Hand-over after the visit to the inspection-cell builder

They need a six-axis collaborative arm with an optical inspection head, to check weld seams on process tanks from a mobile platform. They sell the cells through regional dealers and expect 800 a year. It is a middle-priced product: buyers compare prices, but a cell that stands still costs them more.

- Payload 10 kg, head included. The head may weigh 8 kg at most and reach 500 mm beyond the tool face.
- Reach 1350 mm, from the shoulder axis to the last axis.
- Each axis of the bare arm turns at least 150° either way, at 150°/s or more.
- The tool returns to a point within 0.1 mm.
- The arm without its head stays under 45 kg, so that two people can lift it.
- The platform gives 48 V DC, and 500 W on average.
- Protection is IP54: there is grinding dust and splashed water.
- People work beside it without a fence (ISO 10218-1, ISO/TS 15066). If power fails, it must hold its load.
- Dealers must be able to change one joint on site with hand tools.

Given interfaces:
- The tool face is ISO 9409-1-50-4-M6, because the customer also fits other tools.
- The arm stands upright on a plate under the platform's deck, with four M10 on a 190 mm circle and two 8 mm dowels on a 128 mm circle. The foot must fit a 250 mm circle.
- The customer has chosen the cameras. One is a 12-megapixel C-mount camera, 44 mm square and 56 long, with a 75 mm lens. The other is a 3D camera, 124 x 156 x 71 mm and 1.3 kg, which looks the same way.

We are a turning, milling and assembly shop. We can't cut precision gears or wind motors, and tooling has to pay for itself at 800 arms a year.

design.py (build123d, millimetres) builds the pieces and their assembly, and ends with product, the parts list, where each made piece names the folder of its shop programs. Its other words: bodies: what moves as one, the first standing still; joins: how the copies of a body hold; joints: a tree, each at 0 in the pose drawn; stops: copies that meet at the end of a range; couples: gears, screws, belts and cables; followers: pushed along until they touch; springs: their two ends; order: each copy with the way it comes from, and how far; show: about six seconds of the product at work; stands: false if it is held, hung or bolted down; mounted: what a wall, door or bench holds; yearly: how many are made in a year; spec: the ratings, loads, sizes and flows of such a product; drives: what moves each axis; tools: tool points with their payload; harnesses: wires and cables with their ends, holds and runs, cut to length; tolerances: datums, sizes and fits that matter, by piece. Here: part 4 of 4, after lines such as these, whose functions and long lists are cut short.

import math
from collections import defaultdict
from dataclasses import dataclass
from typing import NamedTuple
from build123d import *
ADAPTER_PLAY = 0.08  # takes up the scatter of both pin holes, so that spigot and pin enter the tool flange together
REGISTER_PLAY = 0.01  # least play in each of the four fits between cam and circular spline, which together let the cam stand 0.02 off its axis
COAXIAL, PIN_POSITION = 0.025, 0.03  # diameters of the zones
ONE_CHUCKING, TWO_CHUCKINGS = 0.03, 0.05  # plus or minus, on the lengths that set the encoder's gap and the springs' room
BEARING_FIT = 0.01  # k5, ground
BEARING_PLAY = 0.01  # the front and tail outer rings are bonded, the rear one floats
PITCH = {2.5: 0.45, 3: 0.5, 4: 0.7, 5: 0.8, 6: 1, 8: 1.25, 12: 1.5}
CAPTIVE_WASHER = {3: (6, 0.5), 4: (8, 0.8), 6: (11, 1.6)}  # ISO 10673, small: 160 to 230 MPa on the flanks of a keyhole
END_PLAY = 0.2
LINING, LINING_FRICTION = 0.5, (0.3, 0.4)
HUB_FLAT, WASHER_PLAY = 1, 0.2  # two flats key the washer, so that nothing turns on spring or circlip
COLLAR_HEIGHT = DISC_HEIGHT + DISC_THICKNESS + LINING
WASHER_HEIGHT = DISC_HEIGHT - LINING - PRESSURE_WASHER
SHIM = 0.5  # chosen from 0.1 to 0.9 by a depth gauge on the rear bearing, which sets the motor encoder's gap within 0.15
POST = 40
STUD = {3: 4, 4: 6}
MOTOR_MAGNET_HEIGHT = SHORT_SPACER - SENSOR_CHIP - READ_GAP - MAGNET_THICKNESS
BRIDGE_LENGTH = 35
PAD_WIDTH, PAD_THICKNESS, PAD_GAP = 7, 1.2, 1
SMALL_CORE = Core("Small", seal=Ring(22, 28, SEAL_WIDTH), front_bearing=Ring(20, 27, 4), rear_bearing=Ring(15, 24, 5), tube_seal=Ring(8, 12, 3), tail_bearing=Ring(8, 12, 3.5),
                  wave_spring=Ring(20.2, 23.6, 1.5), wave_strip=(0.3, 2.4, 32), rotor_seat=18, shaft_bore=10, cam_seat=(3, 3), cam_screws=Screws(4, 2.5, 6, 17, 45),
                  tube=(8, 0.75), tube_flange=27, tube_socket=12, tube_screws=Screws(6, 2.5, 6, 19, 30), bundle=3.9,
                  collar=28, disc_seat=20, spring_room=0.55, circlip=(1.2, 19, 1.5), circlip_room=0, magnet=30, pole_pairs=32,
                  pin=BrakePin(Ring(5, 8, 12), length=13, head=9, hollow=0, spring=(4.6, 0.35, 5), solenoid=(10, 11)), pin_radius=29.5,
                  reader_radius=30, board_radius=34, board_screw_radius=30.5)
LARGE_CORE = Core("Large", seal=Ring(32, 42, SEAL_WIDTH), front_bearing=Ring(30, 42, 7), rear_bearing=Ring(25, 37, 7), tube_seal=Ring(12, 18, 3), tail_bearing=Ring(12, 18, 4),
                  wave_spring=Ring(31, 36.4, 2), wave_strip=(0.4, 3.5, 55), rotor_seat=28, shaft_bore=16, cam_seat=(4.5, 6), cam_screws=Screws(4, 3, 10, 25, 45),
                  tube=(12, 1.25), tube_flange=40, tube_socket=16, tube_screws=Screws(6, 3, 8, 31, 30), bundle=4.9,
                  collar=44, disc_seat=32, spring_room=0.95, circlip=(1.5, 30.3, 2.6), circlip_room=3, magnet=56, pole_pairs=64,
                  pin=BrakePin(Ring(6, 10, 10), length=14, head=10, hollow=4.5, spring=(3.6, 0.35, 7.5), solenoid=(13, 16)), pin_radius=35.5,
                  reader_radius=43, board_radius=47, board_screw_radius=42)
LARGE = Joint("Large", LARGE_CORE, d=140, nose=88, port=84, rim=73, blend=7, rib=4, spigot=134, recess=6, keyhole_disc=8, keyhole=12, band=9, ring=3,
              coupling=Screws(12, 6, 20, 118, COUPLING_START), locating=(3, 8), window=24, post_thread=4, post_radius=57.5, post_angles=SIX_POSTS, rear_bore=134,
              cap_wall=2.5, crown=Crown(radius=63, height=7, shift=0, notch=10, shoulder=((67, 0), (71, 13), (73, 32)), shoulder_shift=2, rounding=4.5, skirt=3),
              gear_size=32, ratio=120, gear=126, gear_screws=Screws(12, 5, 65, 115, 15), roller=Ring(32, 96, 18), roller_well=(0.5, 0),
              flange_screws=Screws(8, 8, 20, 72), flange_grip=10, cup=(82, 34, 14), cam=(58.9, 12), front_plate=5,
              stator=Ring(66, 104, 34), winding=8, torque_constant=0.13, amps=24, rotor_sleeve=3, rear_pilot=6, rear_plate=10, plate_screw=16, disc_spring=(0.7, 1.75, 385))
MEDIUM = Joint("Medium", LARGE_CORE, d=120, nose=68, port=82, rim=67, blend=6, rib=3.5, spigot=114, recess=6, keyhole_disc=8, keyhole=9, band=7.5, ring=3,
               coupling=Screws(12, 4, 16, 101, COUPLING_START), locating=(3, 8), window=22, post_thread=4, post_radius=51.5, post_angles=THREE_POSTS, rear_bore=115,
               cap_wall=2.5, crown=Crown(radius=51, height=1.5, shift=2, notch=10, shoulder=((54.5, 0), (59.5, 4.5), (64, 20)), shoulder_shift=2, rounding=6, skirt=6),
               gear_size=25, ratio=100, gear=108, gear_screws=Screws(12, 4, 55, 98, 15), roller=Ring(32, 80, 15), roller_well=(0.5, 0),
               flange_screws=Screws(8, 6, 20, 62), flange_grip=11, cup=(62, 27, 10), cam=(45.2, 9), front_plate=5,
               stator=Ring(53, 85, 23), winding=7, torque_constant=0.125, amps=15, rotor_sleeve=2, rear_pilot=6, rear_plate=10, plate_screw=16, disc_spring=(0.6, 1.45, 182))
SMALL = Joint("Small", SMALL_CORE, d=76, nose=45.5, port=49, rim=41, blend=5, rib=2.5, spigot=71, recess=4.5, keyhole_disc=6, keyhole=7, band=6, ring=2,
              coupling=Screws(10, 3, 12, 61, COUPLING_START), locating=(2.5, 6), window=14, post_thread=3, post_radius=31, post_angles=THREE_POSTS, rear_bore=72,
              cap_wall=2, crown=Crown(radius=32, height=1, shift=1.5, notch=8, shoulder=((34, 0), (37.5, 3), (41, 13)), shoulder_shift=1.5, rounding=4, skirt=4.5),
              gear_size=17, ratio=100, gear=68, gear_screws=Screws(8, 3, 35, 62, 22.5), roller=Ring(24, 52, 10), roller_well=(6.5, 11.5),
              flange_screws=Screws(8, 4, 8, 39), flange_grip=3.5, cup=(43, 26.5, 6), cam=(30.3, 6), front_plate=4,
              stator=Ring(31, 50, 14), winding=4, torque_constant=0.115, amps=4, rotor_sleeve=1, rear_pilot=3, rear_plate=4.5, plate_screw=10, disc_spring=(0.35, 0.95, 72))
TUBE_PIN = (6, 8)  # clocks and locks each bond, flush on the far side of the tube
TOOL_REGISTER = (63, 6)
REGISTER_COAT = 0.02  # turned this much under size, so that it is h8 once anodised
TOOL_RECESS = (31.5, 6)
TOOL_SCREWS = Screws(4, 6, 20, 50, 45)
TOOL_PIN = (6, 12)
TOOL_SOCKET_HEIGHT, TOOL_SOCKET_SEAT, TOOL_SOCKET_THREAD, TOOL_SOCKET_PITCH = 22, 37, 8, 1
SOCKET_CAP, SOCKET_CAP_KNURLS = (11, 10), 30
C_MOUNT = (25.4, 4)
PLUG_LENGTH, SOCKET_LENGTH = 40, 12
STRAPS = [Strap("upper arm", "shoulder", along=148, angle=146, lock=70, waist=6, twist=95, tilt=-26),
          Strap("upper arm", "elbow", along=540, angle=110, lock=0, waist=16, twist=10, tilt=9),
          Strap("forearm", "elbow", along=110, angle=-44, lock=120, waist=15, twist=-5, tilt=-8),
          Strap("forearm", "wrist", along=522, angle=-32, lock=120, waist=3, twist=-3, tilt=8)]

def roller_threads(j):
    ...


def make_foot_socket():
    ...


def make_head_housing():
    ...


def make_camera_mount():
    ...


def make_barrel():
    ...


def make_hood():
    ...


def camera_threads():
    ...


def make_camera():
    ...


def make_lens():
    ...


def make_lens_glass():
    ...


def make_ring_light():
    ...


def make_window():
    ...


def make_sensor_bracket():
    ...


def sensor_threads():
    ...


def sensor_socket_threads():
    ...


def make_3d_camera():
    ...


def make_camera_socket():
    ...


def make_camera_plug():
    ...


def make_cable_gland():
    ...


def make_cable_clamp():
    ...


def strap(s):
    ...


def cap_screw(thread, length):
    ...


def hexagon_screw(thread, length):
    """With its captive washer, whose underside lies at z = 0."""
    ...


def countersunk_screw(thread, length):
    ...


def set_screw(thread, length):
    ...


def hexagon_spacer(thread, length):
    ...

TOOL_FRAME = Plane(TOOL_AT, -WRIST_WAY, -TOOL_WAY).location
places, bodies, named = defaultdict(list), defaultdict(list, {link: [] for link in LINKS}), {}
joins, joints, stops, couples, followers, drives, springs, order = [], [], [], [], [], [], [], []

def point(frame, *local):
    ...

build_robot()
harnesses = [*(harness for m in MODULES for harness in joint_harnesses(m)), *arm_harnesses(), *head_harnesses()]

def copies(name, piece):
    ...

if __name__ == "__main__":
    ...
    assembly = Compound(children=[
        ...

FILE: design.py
        *copies("Cable gland", make_cable_gland()),  # Cable gland
        *copies("Camera mount", make_camera_mount()),  # Camera mount
        *copies("Camera", make_camera()),  # Camera
        *copies("Lens", make_lens()),  # Lens
        *copies("Lens glass", make_lens_glass()),  # Lens glass
        *copies("Head housing", make_head_housing()),  # Head housing
        *copies("Barrel", make_barrel()),  # Barrel
        *copies("Hood", make_hood()),  # Hood
        *copies("Ring light", make_ring_light()),  # Ring light
        *copies("Window", make_window()),  # Window
        *copies("3D camera", make_3d_camera()),  # 3D camera
        *copies("Camera socket", make_camera_socket()),  # Camera socket
        *copies("Sensor bracket", make_sensor_bracket()),  # Sensor bracket
        *copies("Camera plug", make_camera_plug()),  # Camera plug
        *copies("Cable clamp", make_cable_clamp()),  # Cable clamp
        *copies("Upper arm strap at the shoulder", strap(STRAPS[0])),  # Upper arm strap at the shoulder
        *copies("Upper arm strap at the elbow", strap(STRAPS[1])),  # Upper arm strap at the elbow
        *copies("Forearm strap at the elbow", strap(STRAPS[2])),  # Forearm strap at the elbow
        *copies("Forearm strap at the wrist", strap(STRAPS[3])),  # Forearm strap at the wrist
        *copies("Foot socket", make_foot_socket()),  # Foot socket
        *copies("Cap screw M2.5x6, thread lock", cap_screw(2.5, 6)),  # Cap screw M2.5x6, thread lock
        *copies("Cap screw M2.5x8, thread lock", cap_screw(2.5, 8)),  # Cap screw M2.5x8, thread lock
        *copies("Cap screw M3x8, nylon patch", cap_screw(3, 8)),  # Cap screw M3x8, nylon patch
        *copies("Cap screw M3x8, thread lock", cap_screw(3, 8)),  # Cap screw M3x8, thread lock
        *copies("Cap screw M3x10, thread lock", cap_screw(3, 10)),  # Cap screw M3x10, thread lock
        *copies("Cap screw M3x20, thread lock", cap_screw(3, 20)),  # Cap screw M3x20, thread lock
        *copies("Cap screw M3x25, thread lock", cap_screw(3, 25)),  # Cap screw M3x25, thread lock
        *copies("Cap screw M3x35, thread lock", cap_screw(3, 35)),  # Cap screw M3x35, thread lock
        *copies("Cap screw M4x8, nylon patch", cap_screw(4, 8)),  # Cap screw M4x8, nylon patch
        *copies("Cap screw M4x8, thread lock", cap_screw(4, 8)),  # Cap screw M4x8, thread lock
        *copies("Cap screw M4x12, thread lock", cap_screw(4, 12)),  # Cap screw M4x12, thread lock
        *copies("Cap screw M4x16, thread lock", cap_screw(4, 16)),  # Cap screw M4x16, thread lock
        *copies("Cap screw M4x20, thread lock", cap_screw(4, 20)),  # Cap screw M4x20, thread lock
        *copies("Cap screw M4x55, thread lock", cap_screw(4, 55)),  # Cap screw M4x55, thread lock
        *copies("Cap screw M5x10, thread lock", cap_screw(5, 10)),  # Cap screw M5x10, thread lock
        *copies("Cap screw M5x16, thread lock", cap_screw(5, 16)),  # Cap screw M5x16, thread lock
        *copies("Cap screw M5x65, thread lock", cap_screw(5, 65)),  # Cap screw M5x65, thread lock
        *copies("Cap screw M6x16, thread lock", cap_screw(6, 16)),  # Cap screw M6x16, thread lock
        *copies("Cap screw M6x20, thread lock", cap_screw(6, 20)),  # Cap screw M6x20, thread lock
        *copies("Cap screw M8x20, thread lock", cap_screw(8, 20)),  # Cap screw M8x20, thread lock
        *copies("Countersunk screw M2.5x6, thread lock", countersunk_screw(2.5, 6)),  # Countersunk screw M2.5x6, thread lock
        *copies("Countersunk screw M3x8, thread lock", countersunk_screw(3, 8)),  # Countersunk screw M3x8, thread lock
        *copies("Countersunk screw M3x10, thread lock", countersunk_screw(3, 10)),  # Countersunk screw M3x10, thread lock
        *copies("Countersunk screw M3x12, thread lock", countersunk_screw(3, 12)),  # Countersunk screw M3x12, thread lock
        *copies("Countersunk screw M4x16, thread lock", countersunk_screw(4, 16)),  # Countersunk screw M4x16, thread lock
        *copies("Coupling screw M3x12, nylon patch", hexagon_screw(3, 12)),  # Coupling screw M3x12, nylon patch
        *copies("Coupling screw M4x16, nylon patch", hexagon_screw(4, 16)),  # Coupling screw M4x16, nylon patch
        *copies("Coupling screw M6x20, nylon patch", hexagon_screw(6, 20)),  # Coupling screw M6x20, nylon patch
        *copies("Set screw M2.5x4, thread lock", set_screw(2.5, 4)),  # Set screw M2.5x4, thread lock
        *copies("Spacer M3x13, thread lock", hexagon_spacer(3, 13)),  # Spacer M3x13, thread lock
        *copies("Spacer M3x25, thread lock", hexagon_spacer(3, 25)),  # Spacer M3x25, thread lock
        *copies("Spacer M3x40, nylon patch", hexagon_spacer(3, 40)),  # Spacer M3x40, nylon patch
        *copies("Spacer M4x40, nylon patch", hexagon_spacer(4, 40)),  # Spacer M4x40, nylon patch
    ])


# ================================================================ Product
ORANGE, BLACK_ANODISED, BARE = "#e8791e paint", "#141416 anodised aluminium", "#929195 aluminium"
CAST, WROUGHT = "aluminium A356", "aluminium 6061-T6"


def made(material, finish, *names):
    return {name: {"folder": name.lower().replace(" ", "_"), "material": material, "finish": finish} for name in names}


def bought(what, material, finish, grams, holes=(), male=None, **more):
    threads = [{"male": False, "d": h.d, "pitch": h.pitch, "from": point(h.face.location, x, y, 0), "to": point(h.face.location, x, y, -h.depth)} for h in holes for x, y in h.spots]
    threads += more.pop("threads", []) + ([axial_thread(*male, male=True)] if male else [])
    return {"bought": what, "material": material, "finish": finish, "grams": grams, **({"threads": threads} if threads else {}), **more}


def axial_thread(d, pitch, start, end, male=False):
    return {"male": male, "d": d, "pitch": pitch, "from": [0, 0, start], "to": [0, 0, end]}


def joint_pieces(j, watts, grams):
    size, weight = j.name, dict(zip(("outer", "inner", "ring", "cup", "cam", "stator", "rotor", "spring"), grams))
    gear = f"strain wave reducer size {j.gear_size}, {j.ratio}:1, hollow shaft, with crossed roller bearing"
    motor = f"frameless brushless motor {j.stator.outside} x {j.stator.width}, 48 V {watts} W, {j.torque_constant} N m/A rms, with a 10k thermistor in its winding"
    spring = "disc spring {} x {} x {}, free height {}, {} N as fitted".format(j.core.collar, j.core.disc_seat + 0.2, *j.disc_spring)  # the spring maker's special size
    return {**made(CAST, ORANGE, f"{size} housing"), **made("PC-ABS", "#18181a plastic", f"{size} cap"),
            **made("foam", "black rubber", f"{size} cap gasket"), **made("rubber NBR", "black rubber", f"{size} sealing band"), **made("acetal (POM)", "black plastic", f"{size} sliding ring"),
            **made("aluminium 7075-T6", BLACK_ANODISED, f"{size} output flange"), **made("stainless steel 420", "stainless steel", f"{size} wire tube"),
            **made("alloy steel 42CrMo4", "steel", f"{size} motor shaft"), **made(WROUGHT, "aluminium", f"{size} front plate", f"{size} rear plate"), **made("FR4", "green", f"{size} drive board"),
            f"{size} crossed roller outer ring": bought(gear, "steel", "steel", weight["outer"]),
            f"{size} crossed roller inner ring": bought(gear, "steel", "steel", weight["inner"], roller_threads(j)),
            f"{size} circular spline": bought(gear, "steel", "blackened steel", weight["ring"]),
            f"{size} flexspline": bought(gear, "steel", "steel", weight["cup"]),
            f"{size} wave generator": bought(gear, "steel", "steel", weight["cam"]),
            f"{size} disc spring": bought(spring, "spring steel", "blackened steel", weight["spring"], flexible=True),
            f"{size} stator": bought(motor, "steel", "copper", weight["stator"]), f"{size} rotor": bought(motor, "steel", "nickel", weight["rotor"])}


def core_pieces(c, front, rear, tail, push, grams):
    size, weight = c.name, dict(zip(("front", "rear", "seal", "tail", "tube seal", "bush", "clip", "magnet", "solenoid", "lining", "wave", "shim"), grams))
    bearings = {"front": (front, c.front_bearing), "rear": (rear, c.rear_bearing), "tail": (tail, c.tail_bearing)}
    magnet = bought(f"magnetic nonius encoder ring {c.hub_seat} x {c.magnet}, {c.pole_pairs} and {c.pole_pairs - 1} pole pairs on a steel back", "steel", "dark grey plastic", weight["magnet"])
    solenoid = "push solenoid 12 V 18 ohm, {} N at 3 mm when pulsed, {} N seated at 1.5 W, with release button and leads".format(*push)
    return {**made(WROUGHT, "aluminium", f"{size} tube flange", f"{size} encoder hub"), **made("free-cutting steel 11SMnPb30", "blackened steel", f"{size} brake hub"),
            **made("spring steel", "steel", f"{size} brake disc", f"{size} pressure washer", f"{size} brake spring"), **made("tool steel O1", "steel", f"{size} brake pin"), **made("rubber NBR", "black rubber", f"{size} wire bush"),
            **{f"{size} {seat} bearing {ring} ring": bought("ball bearing {}-2RS, {} x {} x {}".format(name, *sizes), "steel", "steel", weight[seat])
               for seat, (name, sizes) in bearings.items() for ring in ("inner", "outer")},
            f"{size} shaft seal": bought(f"radial shaft seal {' x '.join(map(str, c.seal))}", "rubber NBR", "black rubber", weight["seal"]),
            f"{size} tube seal": bought(f"radial shaft seal {' x '.join(map(str, c.tube_seal))}", "rubber NBR", "black rubber", weight["tube seal"]),
            f"{size} pin bush": bought(f"hardened and ground guide bush DIN 179 {' x '.join(map(str, c.pin.bush))}", "steel", "steel", weight["bush"]),
            f"{size} brake solenoid": bought(solenoid, "steel", "zinc steel", weight["solenoid"]), f"{size} solenoid plunger": bought(solenoid, "steel", "steel", 1.8),
            f"{size} snap ring": bought(f"circlip DIN 471 {c.disc_seat} x {c.circlip[0]}", "spring steel", "blackened steel", weight["clip"], flexible=True),
            f"{size} brake lining": bought("resin bonded friction washer {} x {} x {}, mu {} to {} dry on steel".format(c.disc_seat + WASHER_PLAY, c.collar, LINING, *LINING_FRICTION),
                                           "phenolic laminate", "brown plastic", weight["lining"]),
            f"{size} wave spring": bought("wave spring washer {} x {} x {}, free height {}, {} N as fitted".format(*c.wave_spring[:2], *c.wave_strip), "spring steel", "steel", weight["wave"], flexible=True),
            f"{size} shim": bought(f"bearing shim ring {c.hub_seat} x {c.hub_seat + 3} x {SHIM}, from a set of 0.1 to 0.9", "steel", "steel", weight["shim"]),
            f"{size} motor encoder ring": magnet, f"{size} output encoder ring": magnet}


def fasteners():
    standards, found = {"Cap screw": "ISO4762", "Countersunk screw": "ISO10642", "Set screw": "ISO4026"}, {}
    for name in places:
        kind, _, size = name.partition(",")[0].rpartition(" ")
        if kind in standards:
            found[name] = {"bought": f"{standards[kind]} {size}", "finish": "zinc steel" if kind == "Countersunk screw" else "blackened steel"}
        elif kind == "Coupling screw":
            d, length = map(int, size[1:].split("x"))
            found[name] = bought(f"hexagon head screw {size} 10.9 with captive washer, ISO 10644", "steel", "blackened steel", round(0.0055 * d * d * (length + 2.6 * d), 1),
                                 male=(d, PITCH[d], 0, CAPTIVE_WASHER[d][1] - length))
        elif kind == "Spacer":
            d, length = map(int, size[1:].split("x"))
            found[name] = bought(f"hexagon standoff {size}, male and female", "steel" if length == POST else "brass", "nickel", round(0.02 * d * d * length, 1),
                                 male=(d, PITCH[d], 0, -STUD[d]), threads=[axial_thread(d, PITCH[d], length, length - 8)])
    return found


LENS_UNIT = "C mount lens 75 mm f/2.8"
pieces = {
    **joint_pieces(LARGE, 1000, (640, 900, 1400, 110, 420, 1350, 520, 3.9)), **joint_pieces(MEDIUM, 600, (430, 510, 900, 65, 160, 700, 250, 3.3)),
    **joint_pieces(SMALL, 180, (102, 112, 220, 30, 50, 135, 42, 0.8)),
    **core_pieces(LARGE_CORE, 6806, 6805, 6701, (1.7, 6), (12, 10.5, 4, 1.5, 1, 3.9, 3.5, 14, 19, 0.6, 0.9, 0.5)), **core_pieces(SMALL_CORE, 6704, 6802, "MR128", (1.2, 4), (3, 3.5, 1.5, 0.5, 0.4, 2.9, 1.3, 4, 10, 0.3, 0.3, 0.3)),
    **made("aluminium 6063-T6", "aluminium", "Heat bridge"), **made("FR4", "green", "Encoder read head", "Tool board"),
    **made(CAST, "#8a8888 paint", "Foot"), **made(CAST, ORANGE, "Elbow"),
    **made(WROUGHT, ORANGE, "Shoulder spacer", "Wrist spacer", "Upper arm tube", "Forearm tube", "Shoulder fitting", "Elbow fitting", "Wrist fitting"),
    **made(WROUGHT, BLACK_ANODISED, "Tool flange", "Tool ring", "Camera mount", "Barrel", "Hood"),
    **made(CAST, BARE, "Head housing"), **made(WROUGHT, "#a4a4a8 anodised aluminium", "Head adapter", "Head back plate", "Head lid", "Sensor bracket"),
    "Thermal pad": bought(f"thermal pad {BRIDGE_LENGTH} x {PAD_WIDTH} x {PAD_THICKNESS}, 5 W/mK, insulating, adhesive on one side", "silicone", "grey rubber", 0.9),
    "Foot socket": bought("M23 flange socket, 5 pins and earth to its shell, 28 A, sealed", "brass", "nickel", 55),

    "Tool socket": bought("M8 panel socket, 8 pins, thread M8 x 1, with leads", "brass", "nickel", 6, male=(TOOL_SOCKET_THREAD, TOOL_SOCKET_PITCH, 0, -7),
                          threads=[axial_thread(TOOL_SOCKET_THREAD, TOOL_SOCKET_PITCH, 2, 9, male=True)]),
    "Tool socket cap": bought("knurled screw cap M8 x 1", "brass", "nickel", 4, threads=[axial_thread(TOOL_SOCKET_THREAD, TOOL_SOCKET_PITCH, 0, SOCKET_CAP[1] - 2)]),
    "Tube pin": {"bought": "ISO2338 {}x{}".format(*TUBE_PIN)},
    "Tool board spacer": bought("spacer sleeve 3.2 x 6 x 3", "PA6", "white plastic", 0.1),
    "Tool pin": {"bought": "ISO2338 {}x{}".format(*TOOL_PIN)}, "Cable gland": {"bought": "GLAND M12", "finish": "black plastic"},
    "Camera": bought("GigE camera 12 MP, C mount, PoE, 4 W, with a light output of 24 V 0.3 A", "aluminium", "dark grey paint", 160, camera_threads(),
                     threads=[axial_thread(C_MOUNT[0], 0.794, 0, -C_MOUNT[1] - 4)]),
    "Lens": bought(LENS_UNIT, "aluminium", "black paint", 295, male=(C_MOUNT[0], 0.794, 0, -C_MOUNT[1])), "Lens glass": bought(LENS_UNIT, "glass", "clear", 15),
    "Ring light": bought("LED ring light 132 mm, 24 V 6 W, with lead", "aluminium", "white plastic", 240),
    "Window": bought("protective glass 144 x 3", "glass", "clear", 122),
    "3D camera": bought("structured light 3D camera, 24 V 24 W, with a second gigabit port that supplies PoE", "aluminium", "#1f3a93 paint", 1300, sensor_threads() + sensor_socket_threads()),
    "Camera socket": bought("M12 panel connector", "brass", "nickel", 12, male=(12, PITCH[12], 0, -5), threads=[axial_thread(12, 1, 3, SOCKET_LENGTH, male=True)]),
    "Camera plug": bought("M12 field wired cable plug", "TPU", "black plastic", 16, threads=[axial_thread(12, 1, -6, 0)]),
    "Cable clamp": bought("P clip for 10 mm cable, M4", "PA6", "black plastic", 1),
    **{s.piece: bought("cable tie 5 x 530", "PA6", "black plastic", 4, flexible=True) for s in STRAPS[:2]},
    **{s.piece: bought("cable tie 5 x 430", "PA6", "black plastic", 3, flexible=True) for s in STRAPS[2:]},
    **fasteners()}


def fit(d, z, size, **more):
    return {"at": [-d / 2, 0, z], "size": size, **more}


def shoulder(d, z, band):
    return {"at": [-d / 2, 0, z], "place": band}


def located(seat, register, *others):
    """The datums are the face beside the register at that height, and the register."""
    return {"general": "ISO 2768-mK", "datums": [[register["at"][0] + seat[0], 0, seat[1]], register["at"]], "features": [register, *others]}


def joint_tolerances(j):
    """The fits that centre the cam in the circular spline, each piece's cut in one set-up, and the lengths from the gear's seat to the encoder."""
    c = j.core
    return {f"{j.name} housing": located((1, j.gear_seat), fit(j.gear, j.gear_back, "H6"), fit(j.pilot_bore, j.rear_bearing, "H6", position=COAXIAL),
                                         shoulder(j.pilot_bore + 3, j.rear_seat, TWO_CHUCKINGS)),
            f"{j.name} front plate": located((1, j.gear_seat), fit(j.gear - REGISTER_PLAY, j.gear_seat - 2, "h6"), fit(c.front_bearing.outside + BEARING_PLAY, j.hub_end - 2, "H6", position=COAXIAL),
                                             shoulder(c.front_bearing.outside - 1, j.front_bearing, ONE_CHUCKING)),
            f"{j.name} rear plate": located((-1, j.rear_seat), fit(j.pilot_bore - 2 * REGISTER_PLAY, j.rear_seat - 1, "h6"), fit(c.rear_bearing.outside + BEARING_PLAY, j.rear_bearing + 2, "H6", position=COAXIAL),
                                            shoulder(c.rear_bearing.outside - 1, j.bearing_lip, ONE_CHUCKING), shoulder(c.collar + 8, j.deck, TWO_CHUCKINGS)),
            f"{j.name} motor shaft": located((-0.4, j.front_bearing), fit(c.front_bearing.bore + BEARING_FIT, j.front_bearing + 2, "h5"),
                                             shoulder(c.rear_bearing.bore + 1, j.rear_bearing - END_PLAY, ONE_CHUCKING))}


def hub_tolerances(j):
    """The encoder ring's seat, and the two faces between which the clutch is sprung."""
    c = j.core
    return {f"{c.name} brake hub": located((-0.7, j.hub_foot - j.deck), fit(c.hub_seat, 0, "H8"), shoulder(c.collar - 2, MOTOR_MAGNET_HEIGHT, TWO_CHUCKINGS),
                                           shoulder(c.collar - 2, COLLAR_HEIGHT, ONE_CHUCKING), shoulder(c.circlip[1] + 0.5, WASHER_HEIGHT - c.spring_room - c.circlip[0], ONE_CHUCKING))}


def tool_face_tolerances(register, z, pin, *fits):
    return {"general": "ISO 2768-mK", "datums": [[-TOOL_SCREWS.circle / 2, 0, 0], [-register / 2, 0, z]], "features": [{"at": [*pin, 2], "size": "H7", "position": PIN_POSITION}, *fits]}


tolerances = {**joint_tolerances(LARGE), **joint_tolerances(MEDIUM), **joint_tolerances(SMALL), **hub_tolerances(LARGE), **hub_tolerances(SMALL),
              "Tool flange": tool_face_tolerances(TOOL_RECESS[0], 2, (TOOL_SCREWS.circle / 2, 0), fit(TOOL_RECESS[0], 2, "H7"), fit(TOOL_REGISTER[0] - REGISTER_COAT, 2, "h7")),
              "Head adapter": tool_face_tolerances(TOOL_RECESS[0] - ADAPTER_PLAY, -2, (0, -TOOL_SCREWS.circle / 2)),
              "together": [["Upper arm tube", "Shoulder fitting"], ["Upper arm tube", "Elbow fitting"], ["Forearm tube", "Elbow"], ["Forearm tube", "Wrist fitting"]]}

product = {
    "name": "Six-axis collaborative robot arm, 10 kg, with inspection head",
    "yearly": 800,
    "pieces": pieces, "bodies": bodies, "joins": joins, "joints": joints, "stops": stops, "couples": couples, "followers": followers, "springs": springs, "drives": drives,
    "harnesses": harnesses, "order": order, "tolerances": tolerances,
    # The arm's rating at its flange. The head's 7 kg are part of these 10 kg, so with it fitted only 3 kg more may be added
    "tools": [{"on": "Tool flange-1", "at": point(TOOL_FRAME, 0, 0, 0), "payload_kg": 10}],
    "show": [{"move": {"J1": 0, "J2": -14, "J3": 48, "J4": 34, "J5": 0, "J6": 0}, "seconds": 1.2},
             {"move": {"J1": -15, "J2": -28, "J3": 55, "J4": 27, "J5": -15, "J6": -25}, "seconds": 1},
             {"move": {"J1": 40, "J2": -28, "J3": 40, "J4": 12, "J5": 40, "J6": 80}, "seconds": 1.5},
             {"move": {"J1": -140, "J2": -10, "J3": 35, "J4": 55, "J5": 11, "J6": 0}, "seconds": 2},
             {"move": {"J1": 0, "J2": 0, "J3": 0, "J4": 0, "J5": 0, "J6": 0}, "seconds": 1.7}],
    "stands": False, "mounted": ["Foot-1"],
    # 38.5 kg of arm, and an estimated 7 kg of head
    "spec": {"grams": 45500, "volts": 48, "watts": 500, "ip": 54, "mates": [["Tool flange-1", "PCD 50"], ["Foot-1", "PCD 190"]]},
}
